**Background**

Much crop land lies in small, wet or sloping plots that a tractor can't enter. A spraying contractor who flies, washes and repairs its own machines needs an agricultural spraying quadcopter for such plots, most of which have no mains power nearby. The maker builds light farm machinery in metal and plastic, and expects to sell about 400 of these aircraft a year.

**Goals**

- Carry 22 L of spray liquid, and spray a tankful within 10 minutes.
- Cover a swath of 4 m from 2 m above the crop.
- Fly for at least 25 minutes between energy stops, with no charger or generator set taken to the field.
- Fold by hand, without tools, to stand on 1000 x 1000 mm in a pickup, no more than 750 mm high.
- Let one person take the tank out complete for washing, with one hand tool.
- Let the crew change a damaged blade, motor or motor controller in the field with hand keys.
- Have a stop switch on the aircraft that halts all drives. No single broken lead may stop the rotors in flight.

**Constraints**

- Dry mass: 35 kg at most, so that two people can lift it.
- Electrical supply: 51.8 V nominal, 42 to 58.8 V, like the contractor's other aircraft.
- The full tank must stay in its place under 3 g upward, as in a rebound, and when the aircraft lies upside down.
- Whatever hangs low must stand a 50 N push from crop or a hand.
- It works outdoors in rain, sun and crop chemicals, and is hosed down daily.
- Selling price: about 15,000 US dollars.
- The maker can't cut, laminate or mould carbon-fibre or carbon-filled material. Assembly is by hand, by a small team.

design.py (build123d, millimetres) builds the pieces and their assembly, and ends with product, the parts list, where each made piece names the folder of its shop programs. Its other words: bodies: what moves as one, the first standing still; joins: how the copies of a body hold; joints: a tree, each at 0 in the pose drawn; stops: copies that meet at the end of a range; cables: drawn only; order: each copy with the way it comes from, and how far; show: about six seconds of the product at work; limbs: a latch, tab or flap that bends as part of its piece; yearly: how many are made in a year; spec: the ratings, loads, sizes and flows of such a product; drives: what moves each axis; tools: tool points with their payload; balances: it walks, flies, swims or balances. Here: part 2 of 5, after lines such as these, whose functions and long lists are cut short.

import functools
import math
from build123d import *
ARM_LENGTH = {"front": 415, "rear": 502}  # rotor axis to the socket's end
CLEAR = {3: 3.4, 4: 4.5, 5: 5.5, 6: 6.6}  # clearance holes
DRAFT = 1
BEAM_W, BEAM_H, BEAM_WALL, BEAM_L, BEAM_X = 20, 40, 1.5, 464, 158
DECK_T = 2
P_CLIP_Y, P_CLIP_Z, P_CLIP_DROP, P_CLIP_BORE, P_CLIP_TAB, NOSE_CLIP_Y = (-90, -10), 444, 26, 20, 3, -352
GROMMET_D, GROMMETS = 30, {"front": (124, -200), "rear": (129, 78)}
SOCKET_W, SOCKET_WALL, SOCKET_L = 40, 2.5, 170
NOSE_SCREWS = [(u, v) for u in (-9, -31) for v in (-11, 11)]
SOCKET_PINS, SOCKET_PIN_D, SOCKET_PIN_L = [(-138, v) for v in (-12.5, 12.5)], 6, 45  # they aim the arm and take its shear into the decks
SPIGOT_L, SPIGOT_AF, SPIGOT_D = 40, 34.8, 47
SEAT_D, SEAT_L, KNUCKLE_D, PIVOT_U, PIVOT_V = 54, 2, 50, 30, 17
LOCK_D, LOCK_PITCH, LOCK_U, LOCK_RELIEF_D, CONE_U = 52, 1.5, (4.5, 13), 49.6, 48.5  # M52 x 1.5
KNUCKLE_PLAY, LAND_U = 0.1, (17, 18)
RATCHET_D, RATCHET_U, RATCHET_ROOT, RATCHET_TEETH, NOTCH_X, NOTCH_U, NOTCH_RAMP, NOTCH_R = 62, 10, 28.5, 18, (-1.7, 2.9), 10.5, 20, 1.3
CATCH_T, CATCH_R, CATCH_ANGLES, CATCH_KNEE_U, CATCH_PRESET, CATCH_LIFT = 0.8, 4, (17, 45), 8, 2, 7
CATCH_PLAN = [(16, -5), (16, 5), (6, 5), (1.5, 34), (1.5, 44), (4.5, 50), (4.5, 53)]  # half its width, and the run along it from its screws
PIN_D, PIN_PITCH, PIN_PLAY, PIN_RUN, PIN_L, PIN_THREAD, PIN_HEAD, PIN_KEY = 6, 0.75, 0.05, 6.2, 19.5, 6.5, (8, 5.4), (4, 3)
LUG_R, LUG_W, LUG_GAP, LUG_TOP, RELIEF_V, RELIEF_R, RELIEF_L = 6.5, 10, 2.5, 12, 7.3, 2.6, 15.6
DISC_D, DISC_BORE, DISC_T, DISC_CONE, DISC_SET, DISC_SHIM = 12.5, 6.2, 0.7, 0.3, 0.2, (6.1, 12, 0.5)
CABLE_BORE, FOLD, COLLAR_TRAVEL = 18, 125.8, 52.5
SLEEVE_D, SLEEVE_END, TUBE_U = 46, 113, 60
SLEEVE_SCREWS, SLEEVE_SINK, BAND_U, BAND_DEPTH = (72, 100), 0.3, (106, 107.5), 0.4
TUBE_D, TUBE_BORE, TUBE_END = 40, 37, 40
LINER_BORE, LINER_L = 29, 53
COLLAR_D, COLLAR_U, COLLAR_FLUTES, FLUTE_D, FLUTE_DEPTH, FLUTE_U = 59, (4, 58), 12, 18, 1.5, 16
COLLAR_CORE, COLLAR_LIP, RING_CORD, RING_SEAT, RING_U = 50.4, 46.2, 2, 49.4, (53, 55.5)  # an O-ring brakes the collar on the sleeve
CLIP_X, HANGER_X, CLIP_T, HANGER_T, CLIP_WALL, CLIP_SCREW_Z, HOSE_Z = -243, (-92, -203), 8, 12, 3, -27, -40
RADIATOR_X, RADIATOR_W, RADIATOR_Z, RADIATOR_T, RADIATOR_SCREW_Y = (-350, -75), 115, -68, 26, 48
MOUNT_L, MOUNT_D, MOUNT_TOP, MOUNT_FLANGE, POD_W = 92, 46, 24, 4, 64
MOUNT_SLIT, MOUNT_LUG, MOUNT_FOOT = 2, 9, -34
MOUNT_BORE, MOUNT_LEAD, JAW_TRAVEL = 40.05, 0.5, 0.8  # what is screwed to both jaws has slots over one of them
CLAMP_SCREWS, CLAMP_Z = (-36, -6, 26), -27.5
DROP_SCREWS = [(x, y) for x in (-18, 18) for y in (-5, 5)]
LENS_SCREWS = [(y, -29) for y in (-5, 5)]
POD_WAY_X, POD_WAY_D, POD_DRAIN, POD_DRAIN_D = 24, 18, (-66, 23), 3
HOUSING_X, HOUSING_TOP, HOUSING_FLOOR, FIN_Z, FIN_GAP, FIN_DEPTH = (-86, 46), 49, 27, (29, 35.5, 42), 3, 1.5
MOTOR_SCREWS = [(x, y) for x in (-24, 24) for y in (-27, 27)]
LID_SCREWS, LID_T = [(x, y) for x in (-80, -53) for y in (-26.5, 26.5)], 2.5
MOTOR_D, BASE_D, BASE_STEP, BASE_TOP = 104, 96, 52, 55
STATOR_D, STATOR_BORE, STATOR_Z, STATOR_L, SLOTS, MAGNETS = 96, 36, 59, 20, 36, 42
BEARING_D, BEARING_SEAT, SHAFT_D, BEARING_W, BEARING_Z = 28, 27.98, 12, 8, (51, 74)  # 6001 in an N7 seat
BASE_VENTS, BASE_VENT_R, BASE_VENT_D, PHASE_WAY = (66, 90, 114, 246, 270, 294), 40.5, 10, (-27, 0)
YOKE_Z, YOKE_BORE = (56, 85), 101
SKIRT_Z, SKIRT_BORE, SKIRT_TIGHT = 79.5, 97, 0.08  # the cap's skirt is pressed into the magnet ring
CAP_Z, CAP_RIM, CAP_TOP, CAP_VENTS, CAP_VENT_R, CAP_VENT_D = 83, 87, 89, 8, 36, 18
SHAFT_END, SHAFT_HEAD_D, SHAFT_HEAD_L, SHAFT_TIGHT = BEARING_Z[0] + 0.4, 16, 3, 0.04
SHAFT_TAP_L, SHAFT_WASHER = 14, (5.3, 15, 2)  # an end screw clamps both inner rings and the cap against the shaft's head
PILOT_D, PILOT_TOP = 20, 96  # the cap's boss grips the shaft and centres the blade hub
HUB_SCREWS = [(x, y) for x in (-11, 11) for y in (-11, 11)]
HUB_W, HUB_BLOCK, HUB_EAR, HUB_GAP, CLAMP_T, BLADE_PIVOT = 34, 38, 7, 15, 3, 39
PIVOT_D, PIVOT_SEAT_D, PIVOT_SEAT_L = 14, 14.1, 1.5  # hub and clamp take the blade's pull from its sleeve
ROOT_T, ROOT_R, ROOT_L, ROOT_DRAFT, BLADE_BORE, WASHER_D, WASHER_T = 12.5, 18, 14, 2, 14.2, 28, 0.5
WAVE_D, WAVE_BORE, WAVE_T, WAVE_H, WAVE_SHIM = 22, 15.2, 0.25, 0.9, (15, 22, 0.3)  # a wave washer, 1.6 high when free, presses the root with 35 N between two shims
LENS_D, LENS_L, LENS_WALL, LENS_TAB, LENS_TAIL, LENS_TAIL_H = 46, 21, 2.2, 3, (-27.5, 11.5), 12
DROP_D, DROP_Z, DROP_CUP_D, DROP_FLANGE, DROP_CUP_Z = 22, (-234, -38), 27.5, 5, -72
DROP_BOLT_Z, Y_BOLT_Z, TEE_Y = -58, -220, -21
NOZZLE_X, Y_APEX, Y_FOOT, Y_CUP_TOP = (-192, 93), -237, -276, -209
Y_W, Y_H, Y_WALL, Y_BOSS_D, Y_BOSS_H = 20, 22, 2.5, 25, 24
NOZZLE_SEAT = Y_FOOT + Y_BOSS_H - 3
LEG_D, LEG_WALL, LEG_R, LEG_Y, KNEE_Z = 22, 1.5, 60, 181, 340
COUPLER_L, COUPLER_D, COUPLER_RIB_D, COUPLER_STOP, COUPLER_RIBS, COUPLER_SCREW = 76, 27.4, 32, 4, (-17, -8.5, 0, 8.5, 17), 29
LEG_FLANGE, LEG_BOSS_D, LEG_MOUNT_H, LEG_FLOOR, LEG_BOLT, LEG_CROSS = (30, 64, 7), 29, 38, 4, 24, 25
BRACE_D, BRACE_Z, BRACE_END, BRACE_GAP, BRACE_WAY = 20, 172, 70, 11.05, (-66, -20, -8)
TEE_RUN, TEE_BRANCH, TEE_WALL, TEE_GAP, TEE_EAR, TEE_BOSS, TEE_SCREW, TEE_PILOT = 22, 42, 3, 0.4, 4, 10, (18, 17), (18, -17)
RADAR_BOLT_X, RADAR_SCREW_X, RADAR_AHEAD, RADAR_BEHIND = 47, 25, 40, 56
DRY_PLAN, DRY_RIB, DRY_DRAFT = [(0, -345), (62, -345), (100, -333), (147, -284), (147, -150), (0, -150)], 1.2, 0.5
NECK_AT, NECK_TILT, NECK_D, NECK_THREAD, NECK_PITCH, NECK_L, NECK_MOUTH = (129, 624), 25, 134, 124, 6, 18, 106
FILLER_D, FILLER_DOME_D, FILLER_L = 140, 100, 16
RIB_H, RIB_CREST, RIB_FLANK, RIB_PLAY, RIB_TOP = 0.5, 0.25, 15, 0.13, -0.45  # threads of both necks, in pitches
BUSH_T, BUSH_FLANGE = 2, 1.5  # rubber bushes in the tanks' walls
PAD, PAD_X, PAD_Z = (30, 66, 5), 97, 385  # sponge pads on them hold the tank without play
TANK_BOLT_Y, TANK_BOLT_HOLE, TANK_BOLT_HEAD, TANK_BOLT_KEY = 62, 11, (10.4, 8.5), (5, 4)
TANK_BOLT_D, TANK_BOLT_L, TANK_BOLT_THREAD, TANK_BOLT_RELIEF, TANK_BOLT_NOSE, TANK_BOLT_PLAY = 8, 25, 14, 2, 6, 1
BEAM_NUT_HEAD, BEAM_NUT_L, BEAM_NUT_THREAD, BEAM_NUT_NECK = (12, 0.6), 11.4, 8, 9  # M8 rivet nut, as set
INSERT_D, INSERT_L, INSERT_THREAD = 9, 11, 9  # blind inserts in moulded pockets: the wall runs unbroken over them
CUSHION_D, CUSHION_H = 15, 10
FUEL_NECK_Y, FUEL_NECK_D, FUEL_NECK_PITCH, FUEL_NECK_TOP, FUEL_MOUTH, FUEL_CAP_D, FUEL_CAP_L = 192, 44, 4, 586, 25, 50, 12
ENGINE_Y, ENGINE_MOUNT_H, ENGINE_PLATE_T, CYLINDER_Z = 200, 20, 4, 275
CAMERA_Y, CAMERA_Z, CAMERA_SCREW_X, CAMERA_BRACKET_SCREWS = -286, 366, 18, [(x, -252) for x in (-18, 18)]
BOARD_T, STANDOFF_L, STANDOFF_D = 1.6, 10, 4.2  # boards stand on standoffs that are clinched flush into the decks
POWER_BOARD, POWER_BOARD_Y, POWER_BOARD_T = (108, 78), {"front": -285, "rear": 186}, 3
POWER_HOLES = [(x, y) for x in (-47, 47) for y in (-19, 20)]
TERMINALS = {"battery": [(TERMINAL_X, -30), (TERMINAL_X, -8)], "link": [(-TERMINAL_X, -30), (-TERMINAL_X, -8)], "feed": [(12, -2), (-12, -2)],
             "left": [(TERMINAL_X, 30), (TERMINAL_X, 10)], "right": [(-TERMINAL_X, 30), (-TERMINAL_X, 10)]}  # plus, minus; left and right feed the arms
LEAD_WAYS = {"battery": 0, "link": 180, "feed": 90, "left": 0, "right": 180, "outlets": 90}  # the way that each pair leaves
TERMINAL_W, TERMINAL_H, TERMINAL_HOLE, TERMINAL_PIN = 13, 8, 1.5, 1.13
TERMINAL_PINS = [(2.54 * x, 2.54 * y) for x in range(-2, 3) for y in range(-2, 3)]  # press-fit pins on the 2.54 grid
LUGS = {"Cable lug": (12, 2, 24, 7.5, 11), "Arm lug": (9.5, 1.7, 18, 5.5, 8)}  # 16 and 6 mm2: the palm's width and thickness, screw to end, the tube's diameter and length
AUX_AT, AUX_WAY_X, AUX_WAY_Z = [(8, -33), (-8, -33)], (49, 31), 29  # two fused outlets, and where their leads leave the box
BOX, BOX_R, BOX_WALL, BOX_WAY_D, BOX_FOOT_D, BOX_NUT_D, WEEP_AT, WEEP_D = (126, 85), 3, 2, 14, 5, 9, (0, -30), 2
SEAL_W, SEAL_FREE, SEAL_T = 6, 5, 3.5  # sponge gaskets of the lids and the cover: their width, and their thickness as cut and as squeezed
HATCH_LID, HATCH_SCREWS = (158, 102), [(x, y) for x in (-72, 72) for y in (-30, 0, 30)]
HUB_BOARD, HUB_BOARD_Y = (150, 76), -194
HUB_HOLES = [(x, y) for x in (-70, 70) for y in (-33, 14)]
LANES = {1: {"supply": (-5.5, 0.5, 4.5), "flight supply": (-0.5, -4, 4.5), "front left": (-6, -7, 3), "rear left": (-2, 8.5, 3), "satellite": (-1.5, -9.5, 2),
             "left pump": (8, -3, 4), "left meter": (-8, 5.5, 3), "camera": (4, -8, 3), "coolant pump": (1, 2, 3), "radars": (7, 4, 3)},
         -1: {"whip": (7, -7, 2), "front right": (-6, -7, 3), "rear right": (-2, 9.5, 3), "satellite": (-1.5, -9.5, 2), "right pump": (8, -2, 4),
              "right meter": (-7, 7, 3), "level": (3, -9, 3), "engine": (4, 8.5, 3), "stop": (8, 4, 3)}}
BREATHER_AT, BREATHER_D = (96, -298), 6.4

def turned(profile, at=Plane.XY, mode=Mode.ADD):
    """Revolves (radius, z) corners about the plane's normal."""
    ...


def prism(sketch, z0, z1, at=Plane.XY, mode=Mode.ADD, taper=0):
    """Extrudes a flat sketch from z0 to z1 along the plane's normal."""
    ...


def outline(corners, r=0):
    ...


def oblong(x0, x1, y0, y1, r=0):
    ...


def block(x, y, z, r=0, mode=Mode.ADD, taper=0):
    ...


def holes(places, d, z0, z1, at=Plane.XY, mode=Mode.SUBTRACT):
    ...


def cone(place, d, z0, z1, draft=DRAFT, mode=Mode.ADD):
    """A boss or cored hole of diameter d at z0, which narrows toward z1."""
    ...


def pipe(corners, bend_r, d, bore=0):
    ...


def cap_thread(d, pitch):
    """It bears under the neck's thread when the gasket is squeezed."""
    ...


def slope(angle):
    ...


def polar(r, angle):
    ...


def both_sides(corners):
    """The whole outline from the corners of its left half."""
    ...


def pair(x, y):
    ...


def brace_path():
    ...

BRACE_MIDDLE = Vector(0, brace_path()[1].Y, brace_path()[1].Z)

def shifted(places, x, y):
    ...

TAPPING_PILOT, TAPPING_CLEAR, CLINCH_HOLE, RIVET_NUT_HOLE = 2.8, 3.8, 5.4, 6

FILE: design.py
COUPLER_BORE = [(LEG_D / 2 - 2, 0), (LEG_D / 2 - 1.95, COUPLER_STOP / 2), (LEG_D / 2 + 0.05, COUPLER_STOP / 2), (LEG_D / 2 + 0.4, COUPLER_L / 2)]


def moulded_coupler():
    half, skin, rib = COUPLER_L / 2, COUPLER_D / 2, COUPLER_RIB_D / 2
    ribs = [corner for z in COUPLER_RIBS for corner in ((skin, z - 2.4), (rib, z - 1.4), (rib, z + 1.4), (skin, z + 2.4))]
    with BuildPart() as coupler:
        turned([(skin - 0.5, -half), (skin, 2 - half), *ribs, (skin, half - 2), (skin - 0.5, half), *reversed(COUPLER_BORE), *((r, -z) for r, z in COUPLER_BORE[1:])])
    return coupler.part


def make_skid_coupler():
    with BuildPart() as coupler:
        add(moulded_coupler())
        holes([(0, side * COUPLER_SCREW) for side in (-1, 1)], TAPPING_CLEAR, 0, COUPLER_RIB_D, Plane.YZ)
    return coupler.part


LEG_FLANGE_R, LEG_SEAT_D = 8, LEG_D + 0.2


def make_leg_mount():
    w, length, t = LEG_FLANGE
    with BuildPart() as mount:
        block((-w / 2, w / 2), (-length / 2, length / 2), (0, t), LEG_FLANGE_R)
        turned([(0, 0), (LEG_BOSS_D / 2, 0), (LEG_BOSS_D / 2, LEG_MOUNT_H), (0, LEG_MOUNT_H)])
        turned([(0, LEG_FLOOR), (LEG_SEAT_D / 2, LEG_FLOOR), (LEG_SEAT_D / 2, LEG_MOUNT_H - 0.5), (LEG_SEAT_D / 2 + 0.5, LEG_MOUNT_H), (0, LEG_MOUNT_H)], mode=Mode.SUBTRACT)
        holes([(0, -LEG_BOLT), (0, LEG_BOLT)], 4, 0, t)
        holes([(0, LEG_CROSS)], CLEAR[4], -w, w, Plane.YZ)
    return mount.part


def make_cross_brace():
    with BuildPart() as brace:
        pipe(brace_path(), LEG_R, BRACE_D, BRACE_D - 2 * LEG_WALL)
        holes(pair(RADAR_BOLT_X, BRACE_MIDDLE.Y), RIVET_NUT_HOLE, BRACE_MIDDLE.Z - BRACE_D, BRACE_MIDDLE.Z)
    return brace.part


def tee_bores():
    with BuildPart() as bores:
        holes([(0, 0)], LEG_D, -2 * TEE_RUN, 2 * TEE_RUN, Plane.XZ, Mode.ADD)
        holes([(0, 0)], BRACE_D, 0, 2 * TEE_BRANCH, Plane.YZ, Mode.ADD)
    return bores.part


def make_brace_tee_half():
    with BuildPart() as tee:
        holes([(0, 0)], LEG_D + 2 * TEE_WALL, -TEE_RUN, TEE_RUN, Plane.XZ, Mode.ADD)
        holes([(0, 0)], BRACE_D + 2 * TEE_WALL, 0, TEE_BRANCH, Plane.YZ, Mode.ADD)
        prism(outline([(5, -TEE_RUN - 2), (23, -TEE_RUN - 2), (TEE_BRANCH - 8, -9), (TEE_BRANCH - 8, 9), (23, TEE_RUN + 2), (5, TEE_RUN + 2)], 3), 0, TEE_EAR, taper=2)
        cone(TEE_PILOT, 8, 0, TEE_BOSS)
        block((-20, TEE_BRANCH - 0.2), (0.2 - TEE_RUN, TEE_RUN - 0.2), (TEE_GAP, 20), mode=Mode.INTERSECT, taper=2)
        add(tee_bores(), mode=Mode.SUBTRACT)
        holes([TEE_SCREW], TAPPING_CLEAR, 0, TEE_BOSS)
        holes([TEE_PILOT], TAPPING_PILOT, 0, TEE_BOSS)
    return tee.part


# ---- Arm fold. z runs outward from the socket's end, x to the side of the fold, y along the pin. Insides
KNUCKLE_R = (KNUCKLE_D - KNUCKLE_PLAY) / 2
NOSE_PROFILE = [(SPIGOT_D / 2 - 1, -SPIGOT_L), (SPIGOT_D / 2, 1 - SPIGOT_L), (SPIGOT_D / 2, 0), (SEAT_D / 2, 0), (SEAT_D / 2, SEAT_L),
                (LOCK_RELIEF_D / 2, SEAT_L), (LOCK_RELIEF_D / 2, LOCK_U[0]), (LOCK_D / 2, LOCK_U[0]), (LOCK_D / 2, LOCK_U[1]), (KNUCKLE_R, LOCK_U[1] + 1),
                (KNUCKLE_R, PIVOT_U + LUG_R)]
NOSE_BORE = [(CABLE_BORE / 2, PIVOT_U + LUG_R), (CABLE_BORE / 2, 2 - SPIGOT_L), (CABLE_BORE / 2 + 2, -SPIGOT_L)]
SLEEVE_PROFILE = [(KNUCKLE_R, PIVOT_U - LUG_R), (KNUCKLE_R, CONE_U + KNUCKLE_PLAY / 2), (SLEEVE_D / 2, CONE_U + (KNUCKLE_D - SLEEVE_D) / 2), (SLEEVE_D / 2, SLEEVE_END - 1),
                  (SLEEVE_D / 2 - 1, SLEEVE_END)]
SLEEVE_BORE = [(TUBE_D / 2 + 0.6, SLEEVE_END), (TUBE_D / 2 + 0.1, SLEEVE_END - 0.5), (TUBE_D / 2 + 0.1, TUBE_U), (CABLE_BORE / 2 + 4, TUBE_U),
               (CABLE_BORE / 2, TUBE_U - 6), (CABLE_BORE / 2, PIVOT_U - LUG_R)]
LINER_PROFILE = [(TUBE_BORE / 2 - 0.6, TUBE_U), (TUBE_BORE / 2 - 0.1, TUBE_U + 0.5), (TUBE_BORE / 2 - 0.1, TUBE_U + LINER_L - 1), (TUBE_BORE / 2 - 0.7, TUBE_U + LINER_L)]
LINER_INSIDE = [(LINER_BORE / 2 + 1, TUBE_U + LINER_L), (LINER_BORE / 2, TUBE_U + LINER_L - 1), (LINER_BORE / 2, TUBE_U)]
SLEEVE_WAYS = [(1, 0, 0), (0, 1, 0), (-1, 0, 0), (0, -1, 0)]
CSK_D, CSK_H = 6.72, 1.86  # head of ISO 10642 M3
PIN_LEAD = 0.3


def radial_holes(d):
    for at in (Plane.YZ, Plane.XZ):
        holes([(0, u) for u in SLEEVE_SCREWS], d, -SLEEVE_D, SLEEVE_D, at)


def make_hinge_nose():
    far = KNUCKLE_D
    with BuildSketch() as corners:
        Circle(far)
        Rectangle(SPIGOT_AF, SPIGOT_AF, mode=Mode.SUBTRACT)
    with BuildPart() as nose:
        turned([*NOSE_PROFILE, *NOSE_BORE])
        prism(corners.sketch, -SPIGOT_L, 0, mode=Mode.SUBTRACT)
        block((-far, PIVOT_V - LUG_R), (-far, far), (PIVOT_U, far), mode=Mode.SUBTRACT)  # the face that stops the open arm
        block((0, far), (-LUG_W / 2 - LUG_GAP, LUG_W / 2 + LUG_GAP), (PIVOT_U - RELIEF_L, far), mode=Mode.SUBTRACT)
        for side in (-1, 1):
            block((RELIEF_V, far), (side * LUG_TOP, side * far), (PIVOT_U - LUG_R, far), RELIEF_R, Mode.SUBTRACT)
        holes([(PIVOT_V, PIVOT_U)], PIN_D, 0, far, Plane.XZ)
        holes([(PIVOT_V, PIVOT_U)], PIN_HEAD[0], -far, 0, Plane.XZ)
        mouth = PIN_HEAD[0] / 2 + PIN_LEAD
        turned([(0, -mouth), (mouth, 0), (0, 0)], Plane((PIVOT_V, LUG_TOP, PIVOT_U), z_dir=(0, 1, 0)), Mode.SUBTRACT)
        for side in (-1, 1):
            holes([(v, u) for u, v in NOSE_SCREWS], 4, side * SPIGOT_AF / 2, side * (SPIGOT_AF / 2 - 10), Plane.XZ)
    return nose.part


def make_hinge_sleeve():
    far, seat = KNUCKLE_D, SLEEVE_D / 2 - SLEEVE_SINK
    with BuildPart() as sleeve:
        turned([*SLEEVE_PROFILE, *SLEEVE_BORE])
        turned([(SLEEVE_D / 2 - BAND_DEPTH, BAND_U[0]), (far, BAND_U[0]), (far, BAND_U[1]), (SLEEVE_D / 2 - BAND_DEPTH, BAND_U[1])], mode=Mode.SUBTRACT)
        block((-far, PIVOT_V - LUG_R), (-far, far), (0, PIVOT_U), mode=Mode.SUBTRACT)
        for side in (-1, 1):
            block((RELIEF_V, far), (side * LUG_W / 2, side * far), (0, PIVOT_U + RELIEF_L), RELIEF_R, Mode.SUBTRACT)
        holes([(PIVOT_V, PIVOT_U)], PIN_RUN, -far, far, Plane.XZ)
        radial_holes(CLEAR[3])
        for u in SLEEVE_SCREWS:
            for way in SLEEVE_WAYS:
                turned([(0, seat - CSK_D / 2), (CSK_D / 2 + 1, seat + 1), (0, seat + 1)], Plane((0, 0, u), (0, 0, 1), way), Mode.SUBTRACT)
    return sleeve.part


def make_tube_liner():
    with BuildPart() as liner:
        turned([*LINER_PROFILE, *LINER_INSIDE])
        radial_holes(3)
    return liner.part


PIN_PROFILE = [(PIN_D / 2 - 0.8, -PIN_L), (PIN_D / 2, 0.8 - PIN_L), (PIN_D / 2, 0), *(((PIN_HEAD[0] - PIN_PLAY) / 2 - edge, z) for edge, z in ((0, 0), (0, PIN_HEAD[1] - 0.4), (0.4, PIN_HEAD[1])))]


def make_hinge_pin():
    """The head bears on z = 0."""
    top, (key, deep) = PIN_HEAD[1], PIN_KEY
    with BuildPart() as pin:
        turned([(0, -PIN_L), *PIN_PROFILE, (0, top)])
        turned([(0, top), (key / 2, top), (key / 2, top - deep - 0.5), (0, top - deep - 0.5 - key / 2 / slope(70))], mode=Mode.SUBTRACT)
        prism(hexagon(key), top, top - deep, mode=Mode.SUBTRACT)
    return pin.part


COLLAR_THREAD_U = LOCK_U[1] + LOCK_PITCH
COLLAR_PROFILE = [(RATCHET_D / 2 - 0.5, COLLAR_U[0]), (RATCHET_D / 2, COLLAR_U[0] + 0.5), (RATCHET_D / 2, RATCHET_U), (COLLAR_D / 2, RATCHET_U), (COLLAR_D / 2, COLLAR_U[1] - 2),
                  (COLLAR_D / 2 - 2, COLLAR_U[1])]
COLLAR_BORE = [(COLLAR_CORE / 2, LAND_U[0]), (KNUCKLE_D / 2, LAND_U[1]), *((d / 2, CONE_U + (KNUCKLE_D - d) / 2) for d in (KNUCKLE_D, COLLAR_LIP)), (COLLAR_LIP / 2, COLLAR_U[1] - 0.5),
               (COLLAR_LIP / 2 + 0.5, COLLAR_U[1])]


def notch_corners():
    """The notch at +y: a ramp that lifts the catch as the collar is tightened, a floor, and a square wall."""
    (foot, wall), (run, rise) = NOTCH_X, polar(7.5, NOTCH_RAMP)
    return [(foot - run, RATCHET_ROOT + rise), (foot, RATCHET_ROOT), (wall, RATCHET_ROOT), (wall, RATCHET_D / 2 + 2)]


def flutes():
    return [polar((COLLAR_D + FLUTE_D) / 2 - FLUTE_DEPTH, 360 * k / COLLAR_FLUTES) for k in range(COLLAR_FLUTES)]


def make_lock_collar():
    with BuildSketch() as notch:
        Polygon(*notch_corners(), align=None)
        fillet(notch.vertices().group_by(Axis.Y)[0], NOTCH_R)
    with BuildSketch() as notches:
        with PolarLocations(0, RATCHET_TEETH):
            add(notch.sketch)
    with BuildPart() as collar:
        turned([*COLLAR_PROFILE[::-1], (LOCK_D / 2, COLLAR_U[0]), (LOCK_D / 2, COLLAR_THREAD_U), (COLLAR_CORE / 2, COLLAR_THREAD_U), *COLLAR_BORE])
        holes([(0, 0)], RING_SEAT, *RING_U)
        holes(flutes(), FLUTE_D, FLUTE_U, COLLAR_U[1])
        prism(notches.sketch, COLLAR_U[0], NOTCH_U, mode=Mode.SUBTRACT)
    return collar.part


# The catch lies on z = 0, between the nose's two inner screws, and runs toward +y. Its tongue rests on the edge of a notch's floor.
CATCH_U, CATCH_HOLES = NOSE_SCREWS[-1][0], pair(NOSE_SCREWS[-1][1], 0)

CATCH_HEEL = COLLAR_U[0] - CATCH_U - (RATCHET_ROOT - SOCKET_W / 2) / slope(CATCH_ANGLES[0])
CATCH_BENDS = (CATCH_HEEL, CATCH_HEEL + (CATCH_KNEE_U - CATCH_U - CATCH_HEEL) / polar(1, CATCH_ANGLES[0])[0])


def on_catch(run, depth):
    """The y and z of a point so far along the strip, and so deep in it."""
    at, start, angle = Vector(), 0, 0
    for corner, turned_to in zip(CATCH_BENDS, CATCH_ANGLES):
        if run > corner:
            at, start, angle = at + Vector(polar(corner - start, angle)), corner, turned_to
    return tuple(at + Vector(polar(run - start, angle)) + Vector(polar(depth, angle + 90)))[:2]


def make_collar_catch():
    (half, start), (_, end) = CATCH_PLAN[0], CATCH_PLAN[-1]
    setbacks = [CATCH_T * slope((b - a) / 2) for a, b in zip((0, *CATCH_ANGLES), CATCH_ANGLES)]
    outer, inner = [on_catch(run, 0) for run in CATCH_BENDS], [on_catch(run - back, CATCH_T) for run, back in zip(CATCH_BENDS, setbacks)]
    with BuildSketch() as side:
        Polygon(on_catch(start, 0), *outer, on_catch(end, 0), on_catch(end, CATCH_T), *inner[::-1], on_catch(start, CATCH_T), align=None)
        for corners, r in ((outer, CATCH_R + CATCH_T), (inner, CATCH_R)):
            fillet([side.vertices().sort_by_distance((*corner, 0))[0] for corner in corners], r)
    plan = [(w, on_catch(run + (run == end), CATCH_T / 2)[0]) for w, run in CATCH_PLAN]
    with BuildPart() as catch:
        prism(side.sketch, -half, half, Plane.YZ)
        prism(outline(both_sides(plan), 1), -1, end, mode=Mode.INTERSECT)
        holes(CATCH_HOLES, CLEAR[4], 0, CATCH_T)
    return catch.part


# ---- Clips on the arm tubes. x across the arm, y up, z along it.
CLIP_EAR, HANGER_STEM, HANGER_FOOT = 7, 6, 4.5


def moulded_clip(width=CLIP_T, *extra):
    """A slit ring with two ears and an eye for the hose; extra hangs from it."""
    r, gap, ear = TUBE_D / 2, 1, CLIP_EAR
    with BuildSketch() as shape:
        Circle(r + CLIP_WALL + 0.3)
        add(oblong(-ear, ear, CLIP_SCREW_Z - 4.5, 0))
        add(oblong(-ear, -gap, HOSE_Z + 3, 0))
        with Locations((0, HOSE_Z)):
            Circle(7.8)
        for face in extra:
            add(face)
    with BuildPart() as part:
        prism(Face(shape.face().outer_wire()), 0, width, taper=DRAFT)
        turned([(0, 0), (r - 0.4, 0), (r - 0.2, width), (0, width)], mode=Mode.SUBTRACT)  # bored afterwards
        cone((0, HOSE_Z), 9, width, 0, mode=Mode.SUBTRACT)
        prism(outline([(-gap, -r + 3), (gap, -r + 3), (gap, CLIP_SCREW_Z - 3.9), (ear + 3, CLIP_SCREW_Z - 3.9), (ear + 3, CLIP_SCREW_Z - 5.9), (-gap, CLIP_SCREW_Z - 5.9)]), width, 0,
              mode=Mode.SUBTRACT, taper=DRAFT)
    return part.part


def make_hose_clip():
    with BuildPart() as clip:
        add(moulded_clip())
        holes([(0, 0)], TUBE_D, 0, CLIP_T)
        holes([(CLIP_SCREW_Z, CLIP_T / 2)], CLEAR[3], -CLIP_EAR, CLIP_EAR, Plane.YZ)
    return clip.part


def moulded_hanger():
    return moulded_clip(HANGER_T, oblong(-HANGER_STEM / 2, HANGER_STEM / 2, RADIATOR_Z + 1, HOSE_Z - 5),
                        oblong(-RADIATOR_SCREW_Y - 6, RADIATOR_SCREW_Y + 6, RADIATOR_Z, RADIATOR_Z + HANGER_FOOT))


def make_radiator_hanger():
    with BuildPart() as hanger:
        add(moulded_hanger())
        holes([(0, 0)], TUBE_D, 0, HANGER_T)
        holes([(CLIP_SCREW_Z, HANGER_T / 2)], CLEAR[3], -CLIP_EAR, CLIP_EAR, Plane.YZ)
        holes(pair(RADIATOR_SCREW_Y, HANGER_T / 2), CLEAR[3], -RADIATOR_Z - HANGER_FOOT - 1, 1 - RADIATOR_Z, Plane.XZ)
    return hanger.part


# ---- Pod
def mount_section(bore=MOUNT_BORE):
    """The seat is bored, and then the slit is sawn."""
    under = MOUNT_TOP - MOUNT_FLANGE
    with BuildSketch() as section:
        Circle(MOUNT_D / 2)
        add(oblong(-POD_W / 2, POD_W / 2, under, MOUNT_TOP, 1))
        add(oblong(-17, 17, 0, under + 1))
        add(oblong(-MOUNT_LUG, MOUNT_LUG, MOUNT_FOOT, 0, 1))
        Circle(bore / 2, mode=Mode.SUBTRACT)
    return section.sketch


def jaw_slots(places):
    """M3 holes over both jaws of the clamp; those at +y follow their jaw as it closes."""
    with BuildSketch(mode=Mode.PRIVATE) as pattern:
        for x, y in places:
            with Locations((x, y - JAW_TRAVEL / 2 * (y > 0))):
                SlotCenterToCenter(JAW_TRAVEL, CLEAR[3], rotation=90) if y > 0 else Circle(CLEAR[3] / 2)
    return pattern.sketch


def make_motor_mount():
    with BuildPart() as mount:
        prism(mount_section(), -MOUNT_L / 2, MOUNT_L / 2, Plane.YZ)
        turned([(0, 0), (MOUNT_BORE / 2 + MOUNT_LEAD, 0), (0, MOUNT_BORE / 2 + MOUNT_LEAD)], Plane.YZ.offset(-MOUNT_L / 2), Mode.SUBTRACT)
        block((-MOUNT_L, MOUNT_L), (-MOUNT_SLIT / 2, MOUNT_SLIT / 2), (MOUNT_FOOT - 1, 0), mode=Mode.SUBTRACT)
        holes(MOTOR_SCREWS, CLEAR[4], MOUNT_TOP - MOUNT_FLANGE, MOUNT_TOP)
        holes([(POD_WAY_X, 0)], POD_WAY_D, 0, MOUNT_TOP)
        holes([(x, CLAMP_Z) for x in CLAMP_SCREWS], CLEAR[4], -MOUNT_LUG, 0, Plane.XZ)
        holes([(x, CLAMP_Z) for x in CLAMP_SCREWS], 4, 0, MOUNT_LUG, Plane.XZ)
        holes(DROP_SCREWS, 3, MOUNT_FOOT, MOUNT_FOOT + 9)
        holes(LENS_SCREWS, 3, MOUNT_L / 2 - 10, MOUNT_L / 2, Plane.YZ)
    return mount.part


def housing_outline():
    (x0, x1), half, cut = HOUSING_X, POD_W / 2, 13
    return outline([(x0, -half), (x1 - cut, -half), (x1, cut - half), (x1, half - cut), (x1 - cut, half), (x0, half)], 4)


def housing_pocket():
    (x0, x1), half = HOUSING_X, POD_W / 2
    with BuildSketch() as pocket:
        add(outline([(x0 + 3, 4.5 - half), (x1 - 15, 4.5 - half), (x1 - 4, 15.5 - half), (x1 - 4, half - 15.5), (x1 - 15, half - 4.5), (x0 + 3, half - 4.5)]))
        for x, y in [*MOTOR_SCREWS, *LID_SCREWS]:
            add(oblong(x - 4.5 if x0 + 10 < x < 0 else x - 4.5 - 10 * (x < 0), x + 4.5 + 20 * (x > 0), math.copysign(half - 10.5, y), math.copysign(half, y)), mode=Mode.SUBTRACT)
        fillet(pocket.vertices(), 2.9)
    return pocket.sketch


def make_controller_housing():
    half = POD_W / 2
    with BuildPart() as housing:
        prism(housing_outline(), MOUNT_TOP, HOUSING_TOP)
        prism(housing_pocket(), HOUSING_FLOOR, HOUSING_TOP, mode=Mode.SUBTRACT)
        for z in FIN_Z:
            for side in (-1, 1):
                block(HOUSING_X, (side * (half - FIN_DEPTH), side * half), (z, z + FIN_GAP), mode=Mode.SUBTRACT)
        holes(MOTOR_SCREWS, CLEAR[4], MOUNT_TOP, HOUSING_TOP)
        holes(LID_SCREWS, 3, HOUSING_TOP - 10, HOUSING_TOP)
        holes([(POD_WAY_X, 0)], POD_WAY_D, MOUNT_TOP, HOUSING_FLOOR)
        holes([POD_DRAIN], POD_DRAIN_D, MOUNT_TOP, HOUSING_FLOOR)
    return housing.part


LID_HOOD = ((HOUSING_X[0] + 1.5, -59), (-21, 21), 8)


def lid_room():
    (x0, x1), (y0, y1), high = LID_HOOD
    with BuildPart() as room:
        block((x0 + LID_T, x1 - LID_T), (y0 + LID_T, y1 - LID_T), (0, high - LID_T), 2, taper=3)
    return room.part


def make_controller_lid():
    with BuildPart() as lid:
        block((HOUSING_X[0], -BASE_D / 2 + 11), (-POD_W / 2, POD_W / 2), (0, LID_T), 4, taper=2)
        block(*LID_HOOD[:2], (0, LID_HOOD[2]), 4, taper=3)
        add(lid_room(), mode=Mode.SUBTRACT)
        cone((0, 0), BASE_D + 0.8, LID_T, 0, 2, Mode.SUBTRACT)
        holes(LID_SCREWS, CLEAR[3], 0, LID_T)
    return lid.part


BASE_PROFILE = [(BASE_D / 2, HOUSING_TOP), (BASE_D / 2, BASE_STEP), (MOTOR_D / 2, BASE_STEP), (MOTOR_D / 2, BASE_TOP), (STATOR_BORE / 2 + 3, BASE_TOP),
                (STATOR_BORE / 2 + 3, STATOR_Z), (STATOR_BORE / 2 - 0.04, STATOR_Z), (STATOR_BORE / 2 - 0.04, BEARING_Z[1] + BEARING_W - 1), (STATOR_BORE / 2 - 0.6, BEARING_Z[1] + BEARING_W)]
BASE_BORE = [(BEARING_SEAT / 2 + out, z) for out, z in ((0.5, BEARING_Z[1] + BEARING_W), (0, BEARING_Z[1] + BEARING_W - 0.5), (0, BEARING_Z[1]), (-2, BEARING_Z[1]),
                                                       (-2, BEARING_Z[0] + BEARING_W), (0, BEARING_Z[0] + BEARING_W), (0, HOUSING_TOP + 0.5), (0.5, HOUSING_TOP))]
SKIRT_R = (YOKE_BORE + SKIRT_TIGHT) / 2
CAP_PROFILE = [(SHAFT_HEAD_D / 2, CAP_Z - 1), (SHAFT_HEAD_D / 2, CAP_Z), (SKIRT_BORE / 2, CAP_Z), (SKIRT_BORE / 2, SKIRT_Z), (SKIRT_R - 0.5, SKIRT_Z), (SKIRT_R, SKIRT_Z + 0.5),
               (SKIRT_R, YOKE_Z[1]), (MOTOR_D / 2, YOKE_Z[1]), (MOTOR_D / 2, CAP_RIM - 1), (MOTOR_D / 2 - 1, CAP_RIM), (24, CAP_RIM), (22, CAP_TOP),
               (PILOT_D / 2 - 0.04, CAP_TOP), (PILOT_D / 2 - 0.04, PILOT_TOP - 0.5), (PILOT_D / 2 - 0.54, PILOT_TOP)]
CAP_BORE = [(SHAFT_D / 2 + 0.5, PILOT_TOP), (SHAFT_D / 2, PILOT_TOP - 0.5), (SHAFT_D / 2, CAP_Z - 1)]
SHAFT_PROFILE = [(SHAFT_D / 2 - 0.6, SHAFT_END), (SHAFT_D / 2, SHAFT_END + 0.6), (SHAFT_D / 2, CAP_Z - 1), *(((SHAFT_D + SHAFT_TIGHT) / 2, z) for z in (CAP_Z - 0.5, PILOT_TOP)),
                 (SHAFT_HEAD_D / 2, PILOT_TOP), (SHAFT_HEAD_D / 2, PILOT_TOP + SHAFT_HEAD_L - 0.5), (SHAFT_HEAD_D / 2 - 0.5, PILOT_TOP + SHAFT_HEAD_L)]


def make_motor_base():
    with BuildPart() as base:
        turned([*BASE_PROFILE, *BASE_BORE])
        holes(MOTOR_SCREWS, 4, HOUSING_TOP, BASE_TOP)
        holes([*(polar(BASE_VENT_R, a) for a in BASE_VENTS), PHASE_WAY], BASE_VENT_D, HOUSING_TOP, BASE_TOP)
    return base.part


def cap_vents():
    return [polar(CAP_VENT_R, 360 * (k + 0.5) / CAP_VENTS) for k in range(CAP_VENTS)]


def make_rotor_cap():
    with BuildPart() as cap:
        turned([*CAP_PROFILE, *CAP_BORE])
        holes(HUB_SCREWS, 4, CAP_Z, CAP_TOP)
        holes(cap_vents(), CAP_VENT_D, CAP_Z, CAP_TOP)
    return cap.part


def make_motor_shaft():
    with BuildPart() as shaft:
        turned([(0, SHAFT_END), *SHAFT_PROFILE, (0, PILOT_TOP + SHAFT_HEAD_L)])
        holes([(0, 0)], 5, SHAFT_END, SHAFT_END + SHAFT_TAP_L)
    return shaft.part


SPACER_BORE, SPACER_L = SHAFT_D + 0.2, BEARING_Z[1] - BEARING_Z[0] - BEARING_W


def make_bearing_spacer():
    with BuildPart() as spacer:
        turned([(SPACER_BORE / 2, 0), (SHAFT_HEAD_D / 2, 0), (SHAFT_HEAD_D / 2, SPACER_L), (SPACER_BORE / 2, SPACER_L)])
    return spacer.part


def hub_outline():
    x, y = polar(ROOT_R - 3, 84)
    with BuildSketch() as bar:
        with Locations(*pair(BLADE_PIVOT, 0)):
            Circle(ROOT_R - 3)
        add(outline(both_sides([(HUB_BLOCK / 2, -HUB_W / 2), (BLADE_PIVOT + x, -y), (BLADE_PIVOT + x, y), (HUB_BLOCK / 2, HUB_W / 2)])))
    return bar.sketch


def hub_block():
    return oblong(-HUB_BLOCK / 2, HUB_BLOCK / 2, -HUB_W / 2, HUB_W / 2, 3)


def make_blade_hub():
    with BuildPart() as hub:
        prism(hub_outline(), 0, HUB_EAR)
        prism(hub_block(), 0, HUB_EAR + HUB_GAP)
        holes([(0, 0)], PILOT_D, 0, HUB_EAR + HUB_GAP)
        holes(HUB_SCREWS, CLEAR[4], 0, HUB_EAR + HUB_GAP)
        holes(pair(BLADE_PIVOT, 0), 5, 0, HUB_EAR)
        holes(pair(BLADE_PIVOT, 0), PIVOT_SEAT_D, HUB_EAR - PIVOT_SEAT_L, HUB_EAR)
    return hub.part


def clamp_blank():
    with BuildPart() as clamp:
        prism(hub_outline(), 0, CLAMP_T)
        holes([(0, 0)], SHAFT_HEAD_D, 0, CLAMP_T)
        holes(HUB_SCREWS, CLEAR[4], 0, CLAMP_T)
    return clamp.part


def make_blade_clamp():
    with BuildPart() as clamp:
        add(clamp_blank())
        holes(pair(BLADE_PIVOT, 0), CLEAR[5], 0, CLAMP_T)
        holes(pair(BLADE_PIVOT, 0), PIVOT_SEAT_D, 0, PIVOT_SEAT_L)
    return clamp.part


def lens_dome(inset=0):
    r, high = LENS_D / 2 - inset, LENS_L - inset
    with BuildPart() as dome:
        with BuildSketch(Plane.XZ):
            with BuildLine():
                Polyline((0, high), (0, 0), (r, 0), (r - 0.6, high - 5))
                RadiusArc((r - 0.6, high - 5), (0, high), -((r - 0.6) ** 2 + 25) / 10)
            make_face()
            fillet(vertices().sort_by_distance((r - 0.6, high - 5, 0))[0], 5 - inset)
        revolve(axis=Axis.Z)
    return dome.part


LENS_FOOT = LENS_TAIL[0] - LENS_TAIL[1]


def lens_tail(inset=0):
    """The flanks run from the dome to a round tip, like a drop."""
    (y, r), big = LENS_TAIL, LENS_D / 2 - 1.5
    lean = math.degrees(math.asin((big - r) / y))
    (ax, ay), (bx, by) = polar(big - inset, lean), polar(r - inset, lean)
    with BuildSketch() as tail:
        add(outline(both_sides([(bx, y + by), (ax, ay)])))
        with Locations((0, y)):
            Circle(r - inset)
    return tail.sketch


def make_lamp_lens():
    with BuildPart() as lens:
        prism(lens_tail(), 0, LENS_TAIL_H, taper=2)
        prism(lens_tail(LENS_WALL), LENS_TAIL_H, LENS_TAB, mode=Mode.SUBTRACT, taper=2)
        add(lens_dome())
        add(lens_dome(LENS_WALL), mode=Mode.SUBTRACT)
        prism(Rot(0, 0, 90) * jaw_slots([(z, -y) for y, z in LENS_SCREWS]), 0, LENS_TAB, mode=Mode.SUBTRACT)
    return lens.part


# ---- Spray bar
DROP_CUP_L, DROP_FLANGE_L, DROP_GUSSET = MOUNT_FOOT - DROP_CUP_Z, 48, (22, 2.4, 22)


def moulded_drop_socket():
    """The flange lies on z = 0 and the cup stands up from it."""
    with BuildPart() as socket:
        block((-DROP_FLANGE_L / 2, DROP_FLANGE_L / 2), (-14.5, 14.5), (0, DROP_FLANGE), 8, taper=2)
        cone((0, 0), DROP_CUP_D + 0.6, 0, DROP_CUP_L)
        reach, thick, high = DROP_GUSSET
        loft([Plane.XY.offset(z) * oblong(-x, x, -y, y).face() for x, y, z in ((reach, thick / 2, DROP_FLANGE - 1), (DROP_CUP_D / 2 - 1, thick / 2 - 0.3, high))])
        cone((0, 0), DROP_D + 0.7, DROP_CUP_L, MOUNT_FOOT - DROP_Z[1], 0.5, Mode.SUBTRACT)
        prism(jaw_slots(DROP_SCREWS), 0, DROP_FLANGE, mode=Mode.SUBTRACT)
    return socket.part


def make_drop_socket():
    with BuildPart() as socket:
        add(moulded_drop_socket())
        holes([(0, MOUNT_FOOT - DROP_BOLT_Z)], CLEAR[3], -DROP_CUP_D, DROP_CUP_D, Plane.XZ)
    return socket.part


def y_underside():
    """The Y bar's lower edge, seen from the side."""
    inner, outer = NOZZLE_X
    boss, cup = Y_BOSS_D / 2 + 0.5, DROP_CUP_D / 2 + 1
    return [(inner - 60, Y_FOOT), (inner + boss, Y_FOOT), (-cup, Y_APEX), (cup, Y_APEX), (outer - boss, Y_FOOT), (outer + 60, Y_FOOT)]


def y_below(reach=100):
    with BuildPart() as below:
        line = y_underside()
        prism(outline([*line, (line[-1][0], Y_FOOT - 40), (line[0][0], Y_FOOT - 40)]), -reach, reach, Plane.XZ)
    return below.part


def y_limbs(inset=0):
    """The two sloping channels; with inset, the room under them."""
    line, half = y_underside(), Y_W / 2 - inset
    with BuildPart() as limbs:
        for foot, apex, end in ((line[1], line[2], NOZZLE_X[0]), (line[4], line[3], NOZZLE_X[1])):
            rise = (apex[1] - foot[1]) / (apex[0] - foot[0])
            stations = [(x, foot[1] + rise * (x - foot[0])) for x in (end, math.copysign(3, end))]
            with BuildSketch() as section:
                Polygon((-half - 0.2, -8), (half + 0.2, -8), (half - 0.6, Y_H - inset), (0.6 - half, Y_H - inset), align=None)
                fillet(section.vertices().group_by(Axis.Y)[-1], 7 - inset)
            loft([Plane((x, 0, z), (0, 1, 0), (1, 0, 0)) * section.face() for x, z in stations], ruled=True)
    return limbs.part


def y_room():
    with BuildPart() as room:
        add(y_limbs(Y_WALL))
        cone((0, 0), DROP_CUP_D + 1.2, Y_CUP_TOP, Y_APEX - 12, 0.6, Mode.SUBTRACT)
        for x in NOZZLE_X:
            cone((x, 0), Y_BOSS_D + 0.8, Y_FOOT + Y_BOSS_H + 4, Y_FOOT - 18, 0.6, Mode.SUBTRACT)
            cone((x, 0), Y_BOSS_D - 2 * Y_WALL, Y_FOOT - 1, NOZZLE_SEAT)
    return room.part


def moulded_y_bar():
    with BuildPart() as bar:
        add(y_limbs())
        cone((0, 0), DROP_CUP_D + 0.4, Y_APEX, Y_CUP_TOP)
        for x in NOZZLE_X:
            cone((x, 0), Y_BOSS_D, Y_FOOT, Y_FOOT + Y_BOSS_H)
        add(y_below(), mode=Mode.SUBTRACT)
        add(y_room(), mode=Mode.SUBTRACT)
        cone((0, 0), DROP_D + 0.6, Y_CUP_TOP + 3, DROP_Z[0], 0.5, Mode.SUBTRACT)
        for x in NOZZLE_X:
            cone((x, 0), 19.4, Y_FOOT + Y_BOSS_H + 8, Y_FOOT + Y_BOSS_H, 2, Mode.SUBTRACT)  # seat of the nozzle's nut
        holes([(x, 0) for x in NOZZLE_X], 10.4, NOZZLE_SEAT, Y_FOOT + Y_BOSS_H)
    return bar.part


def make_y_bar():
    with BuildPart() as bar:
        add(moulded_y_bar())
        holes([(0, Y_BOLT_Z)], CLEAR[3], -DROP_CUP_D, DROP_CUP_D, Plane.XZ)
    return bar.part


# ---- Caps, bought with their breather valves. z = 0 is the face that presses the gasket.
def make_filler_cap():
    rim, dome, bore = FILLER_D / 2, FILLER_DOME_D / 2, NECK_THREAD / 2 + RIB_PLAY * NECK_PITCH
    with BuildPart() as cap:
        turned([(bore, -FILLER_L), (bore, 0), (dome - 3, 0), (dome - 4.5, 9), (dome - 7, 11), (0, 12), (0, 15), (dome - 5, 14), (dome - 1.5, 11), (dome, 3), (rim - 4, 2.5), (rim - 0.5, 0),
                (rim, -FILLER_L), (rim - 2.5, -FILLER_L), (rim - 2.9, -1), (bore + 2.5, -1), (bore + 2.1, -FILLER_L)])
        add(cap_thread(NECK_THREAD, NECK_PITCH))
        holes([(0, 0)], 16, 2, 12.5, mode=Mode.ADD)  # breather valve
    return cap.part


def make_fuel_cap():
    rim, bore = FUEL_CAP_D / 2, FUEL_NECK_D / 2 + RIB_PLAY * FUEL_NECK_PITCH
    with BuildPart() as cap:
        turned([(bore, -FUEL_CAP_L), (bore, 0), (0, 0), (0, 3), (rim - 1.5, 3), (rim - 0.3, 1.5), (rim, -FUEL_CAP_L)])
        block((2 - rim, rim - 2), (-1.6, 1.6), (2, 11), 1.2, taper=DRAFT)  # grip
        add(cap_thread(FUEL_NECK_D, FUEL_NECK_PITCH))
        holes([(0, 0)], 14, -9, 0, mode=Mode.ADD)  # breather and roll-over valve
    return cap.part


# ---- Boards and their boxes
BOARD_R, BOARD_HOLE = 2, 3.2
POWER_OUTLINE, HUB_OUTLINE = (both_sides([(length / 2, side * width / 2) for side in (-1, 1)]) for length, width in (POWER_BOARD, HUB_BOARD))


def board(corners, mounting, thickness):
    with BuildPart() as plate:
        prism(outline(corners, BOARD_R), 0, thickness)
        holes(mounting, BOARD_HOLE, 0, thickness)
    return plate.part


def make_power_board():
    poles = [at for both in TERMINALS.values() for at in both]
    with BuildPart() as plate:
        add(board(POWER_OUTLINE, POWER_HOLES, POWER_BOARD_T))
        holes([pin for at in poles for pin in shifted(TERMINAL_PINS, *at)], TERMINAL_HOLE, 0, POWER_BOARD_T)
    return plate.part


def make_hub_board():
    return board(HUB_OUTLINE, HUB_HOLES, BOARD_T)


BOX_H, TERMINAL_TOP = BEAM_H + DECK_T - SEAL_T, STANDOFF_L + POWER_BOARD_T + TERMINAL_H
BOX_PARTING = BOX_H - 3  # the mould's seam and gate lie below the sealing rim


def lug_of(use):
    return "Arm lug" if use in ("left", "right") else "Cable lug"


def box_ways(use):
    """On the outside of the wall, where the two leads of a pair pass it."""
    places, z = ([(x, 0) for x in AUX_WAY_X], AUX_WAY_Z) if use == "outlets" else (TERMINALS[use], TERMINAL_TOP + LUGS[lug_of(use)][3] / 2)
    dx, dy = map(round, polar(1, LEAD_WAYS[use]))
    half_x, half_y = (size / 2 - (BOX_PARTING - z) * slope(DRAFT) for size in BOX)
    return [Plane((dx * half_x if dx else x, dy * half_y if dy else y, z), (0, 0, 1), (dx, dy, 0)) for x, y in places]


def box_plan(inset=0):
    x, y = (size / 2 - inset for size in BOX)
    return oblong(-x, x, -y, y, max(BOX_R - inset, 1.7))


def hatch():
    return box_plan((BOX_WALL - SEAL_W) / 2)


def box_room():
    with BuildPart() as room:
        prism(box_plan(BOX_WALL - (BOX_H - BOX_PARTING) * slope(DRAFT)), BOX_H, BOX_WALL, taper=DRAFT)
    return room.part


def moulded_box():
    with BuildPart() as box:
        for z in (0, BOX_H):
            prism(box_plan(), BOX_PARTING, z, taper=DRAFT)
        add(box_room(), mode=Mode.SUBTRACT)
        holes(POWER_HOLES, BOX_FOOT_D, 0, BOX_WALL)
        holes(shifted(CAMERA_BRACKET_SCREWS, 0, -POWER_BOARD_Y["front"]), BOX_NUT_D, 0, BOX_WALL)  # over the camera's nuts
        holes([WEEP_AT], WEEP_D, 0, BOX_WALL)
    return box.part


def make_power_box():
    with BuildPart() as box:
        add(moulded_box())
        for use in LEAD_WAYS:
            for way in box_ways(use):
                holes([(0, 0)], BOX_WAY_D, -BOX_WALL - 1, 1, way)
    return box.part


def make_power_box_lid():
    x, y = (size / 2 for size in HATCH_LID)
    with BuildPart() as lid:
        prism(oblong(-x, x, -y, y, 10), 0, DECK_T)
        holes(HATCH_SCREWS, CLEAR[4], 0, DECK_T)
    return lid.part


def make_lid_gasket():
    """It fills the hatch to its edge, and so seals the deck as well."""
    with BuildPart() as gasket:
        prism(hatch(), 0, SEAL_FREE)
        prism(box_plan((BOX_WALL + SEAL_W) / 2), 0, SEAL_FREE, mode=Mode.SUBTRACT)
    return gasket.part


def make_cover_gasket():
    with BuildPart() as gasket:
        for side, mode in ((1, Mode.ADD), (-1, Mode.SUBTRACT)):
            plan = offset(outline(both_sides(DRY_PLAN[1:-1])), side * SEAL_W / 2, kind=Kind.ARC, mode=Mode.PRIVATE)
            prism(plan, 0, SEAL_FREE, mode=mode)
    return gasket.part


# ---- Standard parts
HEADS = {"ISO7380": {3: (5.7, 1.65, 2), 4: (7.6, 2.2, 2.5), 5: (9.5, 2.75, 3), 6: (10.5, 3.3, 4)}, "ISO4762": {3: (5.5, 3, 2.5), 4: (7, 4, 3), 6: (10, 6, 5)}}
NUTS = {"ISO10511 M3": (3, 5.5, 2.4, 4), "ISO10511 M4": (4, 7, 3.2, 5), "ISO4035 M6x0.75": (6, 10, 3.2, 3.2), "ISO4035 M10x1": (10, 16, 5, 5)}
STUD_L, CUSHION_TAP = 8, 5
PLUG_TIGHT = 0.04


def hexagon(flats):
    with BuildSketch() as sketch:
        RegularPolygon(flats / 2, 6, major_radius=False)
    return sketch.sketch


def make_screw(standard, d, length):
    tip = [(0, -length), (0.38 * d, -length), (d / 2, 0.12 * d - length)]
    with BuildPart() as screw:
        if standard == "ISO10642":
            turned([*tip, (d / 2, -CSK_H), (CSK_D / 2, 0), (0, 0)])
            prism(hexagon(2), 0, -1.1, mode=Mode.SUBTRACT)
        elif standard == "TAPPING":
            turned([(0, -length), (0.35, -length), (d / 2, 2.8 - length), (d / 2, 0), (3.3, 0), (3.3, 1.7), (2.25, 2.9), (0, 2.9)])
            for x, y in ((1.7, 0.4), (0.4, 1.7)):
                block((-x, x), (-y, y), (1.4, 2.9), mode=Mode.SUBTRACT)
        else:
            head, high, key = HEADS[standard][d]
            crown = [(head / 2, 0.15 * high), (0.45 * head, 0.4 * high), (0.25 * head, high)] if standard == "ISO7380" else [(head / 2, 0.9 * high), (0.45 * head, high)]
            turned([*tip, (d / 2, 0), (head / 2, 0), *crown, (0, high)])
            prism(hexagon(key), high, 0.45 * high, mode=Mode.SUBTRACT)
    return screw.part


def make_nut(name):
    d, flats, body, high = NUTS[name]
    with BuildPart() as nut:
        prism(hexagon(flats), 0, body)
        if high > body:
            cone((0, 0), 0.95 * flats, body, high, 14)
        holes([(0, 0)], d, 0, high)
    return nut.part


def make_ring(bore, d, length):
    """A washer, spacer, gasket, insert or cut length of hose."""
    with BuildPart() as ring:
        turned([(bore / 2, 0), (d / 2, 0), (d / 2, length), (bore / 2, length)])
    return ring.part


def make_insert():
    with BuildPart() as insert:
        turned([(2, 0), (2.5, 0), (2.5, -8), (2, -8)])
    return insert.part


def make_clinch_nut():
    with BuildPart() as nut:
        turned([(2, -0.9), (CLINCH_HOLE / 2, -0.9), (CLINCH_HOLE / 2, 0), (3.95, 0), (3.95, 2), (2, 2)])
    return nut.part


def make_sealed_nut():
    with BuildPart() as nut:
        turned([(2, 1), (4.5, 1), (4.5, 0), (RIVET_NUT_HOLE / 2, 0), (RIVET_NUT_HOLE / 2, -12), (0, -12), (0, -10), (2, -10)])
    return nut.part


def make_beam_nut():
    """Its head bears on z = 0. The collar that its neck folds to isn't drawn"""
    (head, high), r, bore, neck, start = BEAM_NUT_HEAD, TANK_BOLT_HOLE / 2, TANK_BOLT_D / 2, BEAM_NUT_NECK / 2, BEAM_NUT_THREAD - BEAM_NUT_L
    with BuildPart() as nut:
        turned([(neck, high), (head / 2, high), (head / 2, 0), (r, 0), (r, 0.4 - BEAM_NUT_L), (r - 0.4, -BEAM_NUT_L), (bore, -BEAM_NUT_L), (bore, start), (neck, start)])
    return nut.part


def make_tank_insert():
    with BuildPart() as insert:
        turned([(2, 0), (INSERT_D / 2, 0), (INSERT_D / 2, INSERT_L), (0, INSERT_L), (0, INSERT_THREAD), (2, INSERT_THREAD)])
    return insert.part


def make_tank_cushion():
    with BuildPart() as cushion:
        turned([(0, CUSHION_TAP), (2, CUSHION_TAP), (2, 0), (CUSHION_D / 2, 0), (CUSHION_D / 2, CUSHION_H), (2, CUSHION_H), (2, CUSHION_H + STUD_L), (0, CUSHION_H + STUD_L)])
    return cushion.part


def make_guide_pad():
    with BuildPart() as pad:
        block((-PAD[0] / 2, PAD[0] / 2), (-PAD[1] / 2, PAD[1] / 2), (0, PAD[2]))
    return pad.part


def make_deck_spacer():
    with BuildPart() as spacer:
        prism(hexagon(7), 0, BEAM_H)
        holes([(0, 0)], 4, 0, BEAM_H)
    return spacer.part

def make_socket_pin():
    r, half = SOCKET_PIN_D / 2, SOCKET_PIN_L / 2
    with BuildPart() as pin:
        turned([(r - 1.2, -half), (r - 0.6, -half), (r, 0.5 - half), (r, half - 0.5), (r - 0.6, half), (r - 1.2, half)])
        block((0, r), (-0.35, 0.35), (-half, half), mode=Mode.SUBTRACT)
    return pin.part


def make_wave_washer():
    """Three waves, at its working height."""
    wave = (WAVE_H - WAVE_T) / 2
    rims = [Edge.make_spline([(*polar(d / 2, angle), wave + polar(wave, 3 * angle)[0]) for angle in range(0, 360, 10)], periodic=True) for d in (WAVE_BORE, WAVE_D)]
    with BuildPart() as washer:
        extrude(Face.make_surface_from_curves(*rims), WAVE_T, dir=(0, 0, 1))
    return washer.part


def make_disc_spring():
    with BuildPart() as disc:
        turned([(DISC_D / 2, 0), (DISC_D / 2, DISC_T), (DISC_BORE / 2, DISC_T + DISC_CONE), (DISC_BORE / 2, DISC_CONE)])
    return disc.part


def make_collar_ring():
    with BuildPart() as ring:
        Torus((SLEEVE_D + RING_CORD) / 2, RING_CORD / 2)
    return ring.part


def make_box_grommet(bore=0):
    """It grips its lead; without a bore it is a blanking plug."""
    r = BOX_WAY_D / 2
    with BuildPart() as grommet:
        turned([(bore / 2, 1.5), (r + 1.5, 1.5), (r + 1.5, 0), (r, 0), (r, -BOX_WALL), (r + 0.8, -BOX_WALL), (r - 0.5, -BOX_WALL - 2.5), (bore / 2, -BOX_WALL - 2.5)])
    return grommet.part


def make_breather():
    r = BREATHER_D / 2
    with BuildPart() as vent:
        turned([(0, 4), (r + 2.3, 4), (r + 2.8, 3), (r + 2.8, 0), (r, 0), (r, -DECK_T), (r + 0.7, -DECK_T), (r - 0.5, -DECK_T - 2.5), (1.5, -DECK_T - 2.5), (1.5, 3), (0, 3)])
    return vent.part


def make_grommet(bore=GROMMET_D - 6):
    """Its tapered lip is pushed through the hole from above."""
    r = GROMMET_D / 2
    with BuildPart() as grommet:
        turned([(bore / 2, -DECK_T - 3), (r - 1, -DECK_T - 3), (r + 1, -DECK_T), (r, -DECK_T), (r, 0), (r + 3, 0), (r + 3, 2), (bore / 2, 2)])
    return grommet.part


def make_lead_seal(side):
    """A slit runs from its rim to each hole, so that leads go in with their plugs; the slits aren't drawn"""
    with BuildPart() as seal:
        add(make_grommet(0))
        for dx, dy, d in LANES[side].values():
            holes([(side * dx, dy)], d, -DECK_T - 3, 2)
    return seal.part


def make_cable_bush(d, length):
    """A push-in bush whose flange lies on z = 0."""
    r = d / 2
    with BuildPart() as bush:
        turned([(r - 1, -length), (r - 0.4, -length), (r, 1 - length), (r, 0), (r + 1.5, 0), (r + 1.5, 0.8), (r - 0.5, 0.8), (r - 1, 0)])
    return bush.part


def make_tank_bush(d, wall):
    """A top-hat seal; its bead lies behind the wall, and the fitting's barb spreads it."""
    r, bore = d / 2, d / 2 - BUSH_T - 0.3
    with BuildPart() as bush:
        turned([(bore, BUSH_FLANGE), (r + 3, BUSH_FLANGE), (r + 3, 0), (r, 0), (r, -wall - 0.3), (r + 0.8, -wall - 0.3), (r - 0.5, -wall - 3), (bore, -wall - 3)])
    return bush.part


def barbed_shank(d, wall):
    """The profile of a fitting where it passes its bush; z = 0 is the wall's outside."""
    r = d / 2 - BUSH_T
    return [(r - 0.5, -wall - 8), (r + 0.6, -wall - 3), (r, -wall - 3), (r, BUSH_FLANGE)]


P_CLIP_D = P_CLIP_BORE + P_CLIP_TAB


def make_p_clip():
    """Both leaves of the tab lie on z = 0; the loop hangs toward -y."""
    centre = (-P_CLIP_DROP, P_CLIP_TAB - P_CLIP_D / 2 - 0.1)
    with BuildPart() as band:
        holes([centre], P_CLIP_D, -6, 6, Plane.YZ, Mode.ADD)
        block((-6, 6), (-P_CLIP_DROP, 6), (0, P_CLIP_TAB))
        holes([centre], P_CLIP_BORE, -6, 6, Plane.YZ)
        holes([(0, 0)], 4, 0, P_CLIP_TAB)
    return band.part


def make_engine_mount():
    with BuildPart() as mount:
        turned([(0, 7), (3, 7), (3, 0), (10, 0), (10, 2), (9, 10), (10, ENGINE_MOUNT_H - 2), (10, ENGINE_MOUNT_H), (3, ENGINE_MOUNT_H), (3, ENGINE_MOUNT_H - 7), (0, ENGINE_MOUNT_H - 7)])
    return mount.part


def make_tank_foot():
    with BuildPart() as foot:
        turned([(0, -STUD_L), (2, -STUD_L), (2, 0), (15, 0), (15, 8), (10, 28), (0, 28)])
    return foot.part


# ---- Carbon tubes, bought cut to length
def make_arm_tube(end):
    with BuildPart() as tube:
        turned([(r / 2, u) for r, u in ((TUBE_BORE, TUBE_U), (TUBE_D, TUBE_U), (TUBE_D, ARM_LENGTH[end] + TUBE_END), (TUBE_BORE, ARM_LENGTH[end] + TUBE_END))])
        radial_holes(CLEAR[3])
        holes([(0, ARM_LENGTH[end] + POD_WAY_X)], POD_WAY_D, 0, -TUBE_D, Plane.XZ)  # the pod's bush keys into it
    return tube.part


def make_drop_tube():
    with BuildPart() as tube:
        turned([(DROP_D / 2 - 1, DROP_Z[0]), (DROP_D / 2, DROP_Z[0]), (DROP_D / 2, DROP_Z[1]), (DROP_D / 2 - 1, DROP_Z[1])])
        holes([(0, DROP_BOLT_Z), (0, Y_BOLT_Z)], CLEAR[3], -DROP_D, DROP_D, Plane.XZ)
    return tube.part


# ---- Motor parts and controller
def teeth(width, r0, r1):
    with BuildSketch() as star:
        with PolarLocations((r0 + r1) / 2, SLOTS):
            Rectangle(r1 - r0, width)
    return star.sketch


def make_stator_core():
    r = STATOR_D / 2
    with BuildSketch() as lamination:
        Circle(r - 13)
        add(teeth(3.2, r - 14, r - 1))
        add(teeth(6.4, r - 1.5, r - 0.1))
        Circle(STATOR_BORE / 2, mode=Mode.SUBTRACT)
        with PolarLocations(-PHASE_WAY[0], 10):
            Circle(5.5, mode=Mode.SUBTRACT)
    with BuildPart() as core:
        prism(lamination.sketch, STATOR_Z, STATOR_Z + STATOR_L)
    return core.part


def make_stator_winding():
    r = STATOR_D / 2
    with BuildPart() as coil:
        prism(oblong(-3, 3, STATOR_Z - 3, STATOR_Z + STATOR_L + 3), r - 12.5, r - 2, Plane.YZ)
        prism(oblong(-1.6, 1.6, STATOR_Z, STATOR_Z + STATOR_L), r - 13, r, Plane.YZ, Mode.SUBTRACT)
    with BuildPart() as winding:
        with PolarLocations(0, SLOTS):
            add(coil.part)
        turned([(r - 14, STATOR_Z - 2.5), (r - 11.5, STATOR_Z - 2.5), (r - 11.5, STATOR_Z - 0.5), (r - 14, STATOR_Z - 0.5)])  # links between the coils
        block((13 - r, PHASE_WAY[0] + 4), (-4.5, 4.5), (STATOR_Z - 3, STATOR_Z - 0.6))  # where the phase leads are spliced on
    return winding.part


def make_magnet_ring():
    with BuildPart() as ring:
        turned([(YOKE_BORE / 2, YOKE_Z[0]), (MOTOR_D / 2, YOKE_Z[0]), (MOTOR_D / 2, YOKE_Z[1]), (YOKE_BORE / 2, YOKE_Z[1])])
        with Locations((0, 0, STATOR_Z + STATOR_L / 2)), PolarLocations(STATOR_D / 2 + 1.7, MAGNETS):
            Box(2.4, 6, STATOR_L)
    return ring.part


ESC_X, ESC_TOP = (-80, 8), HOUSING_FLOOR + 13
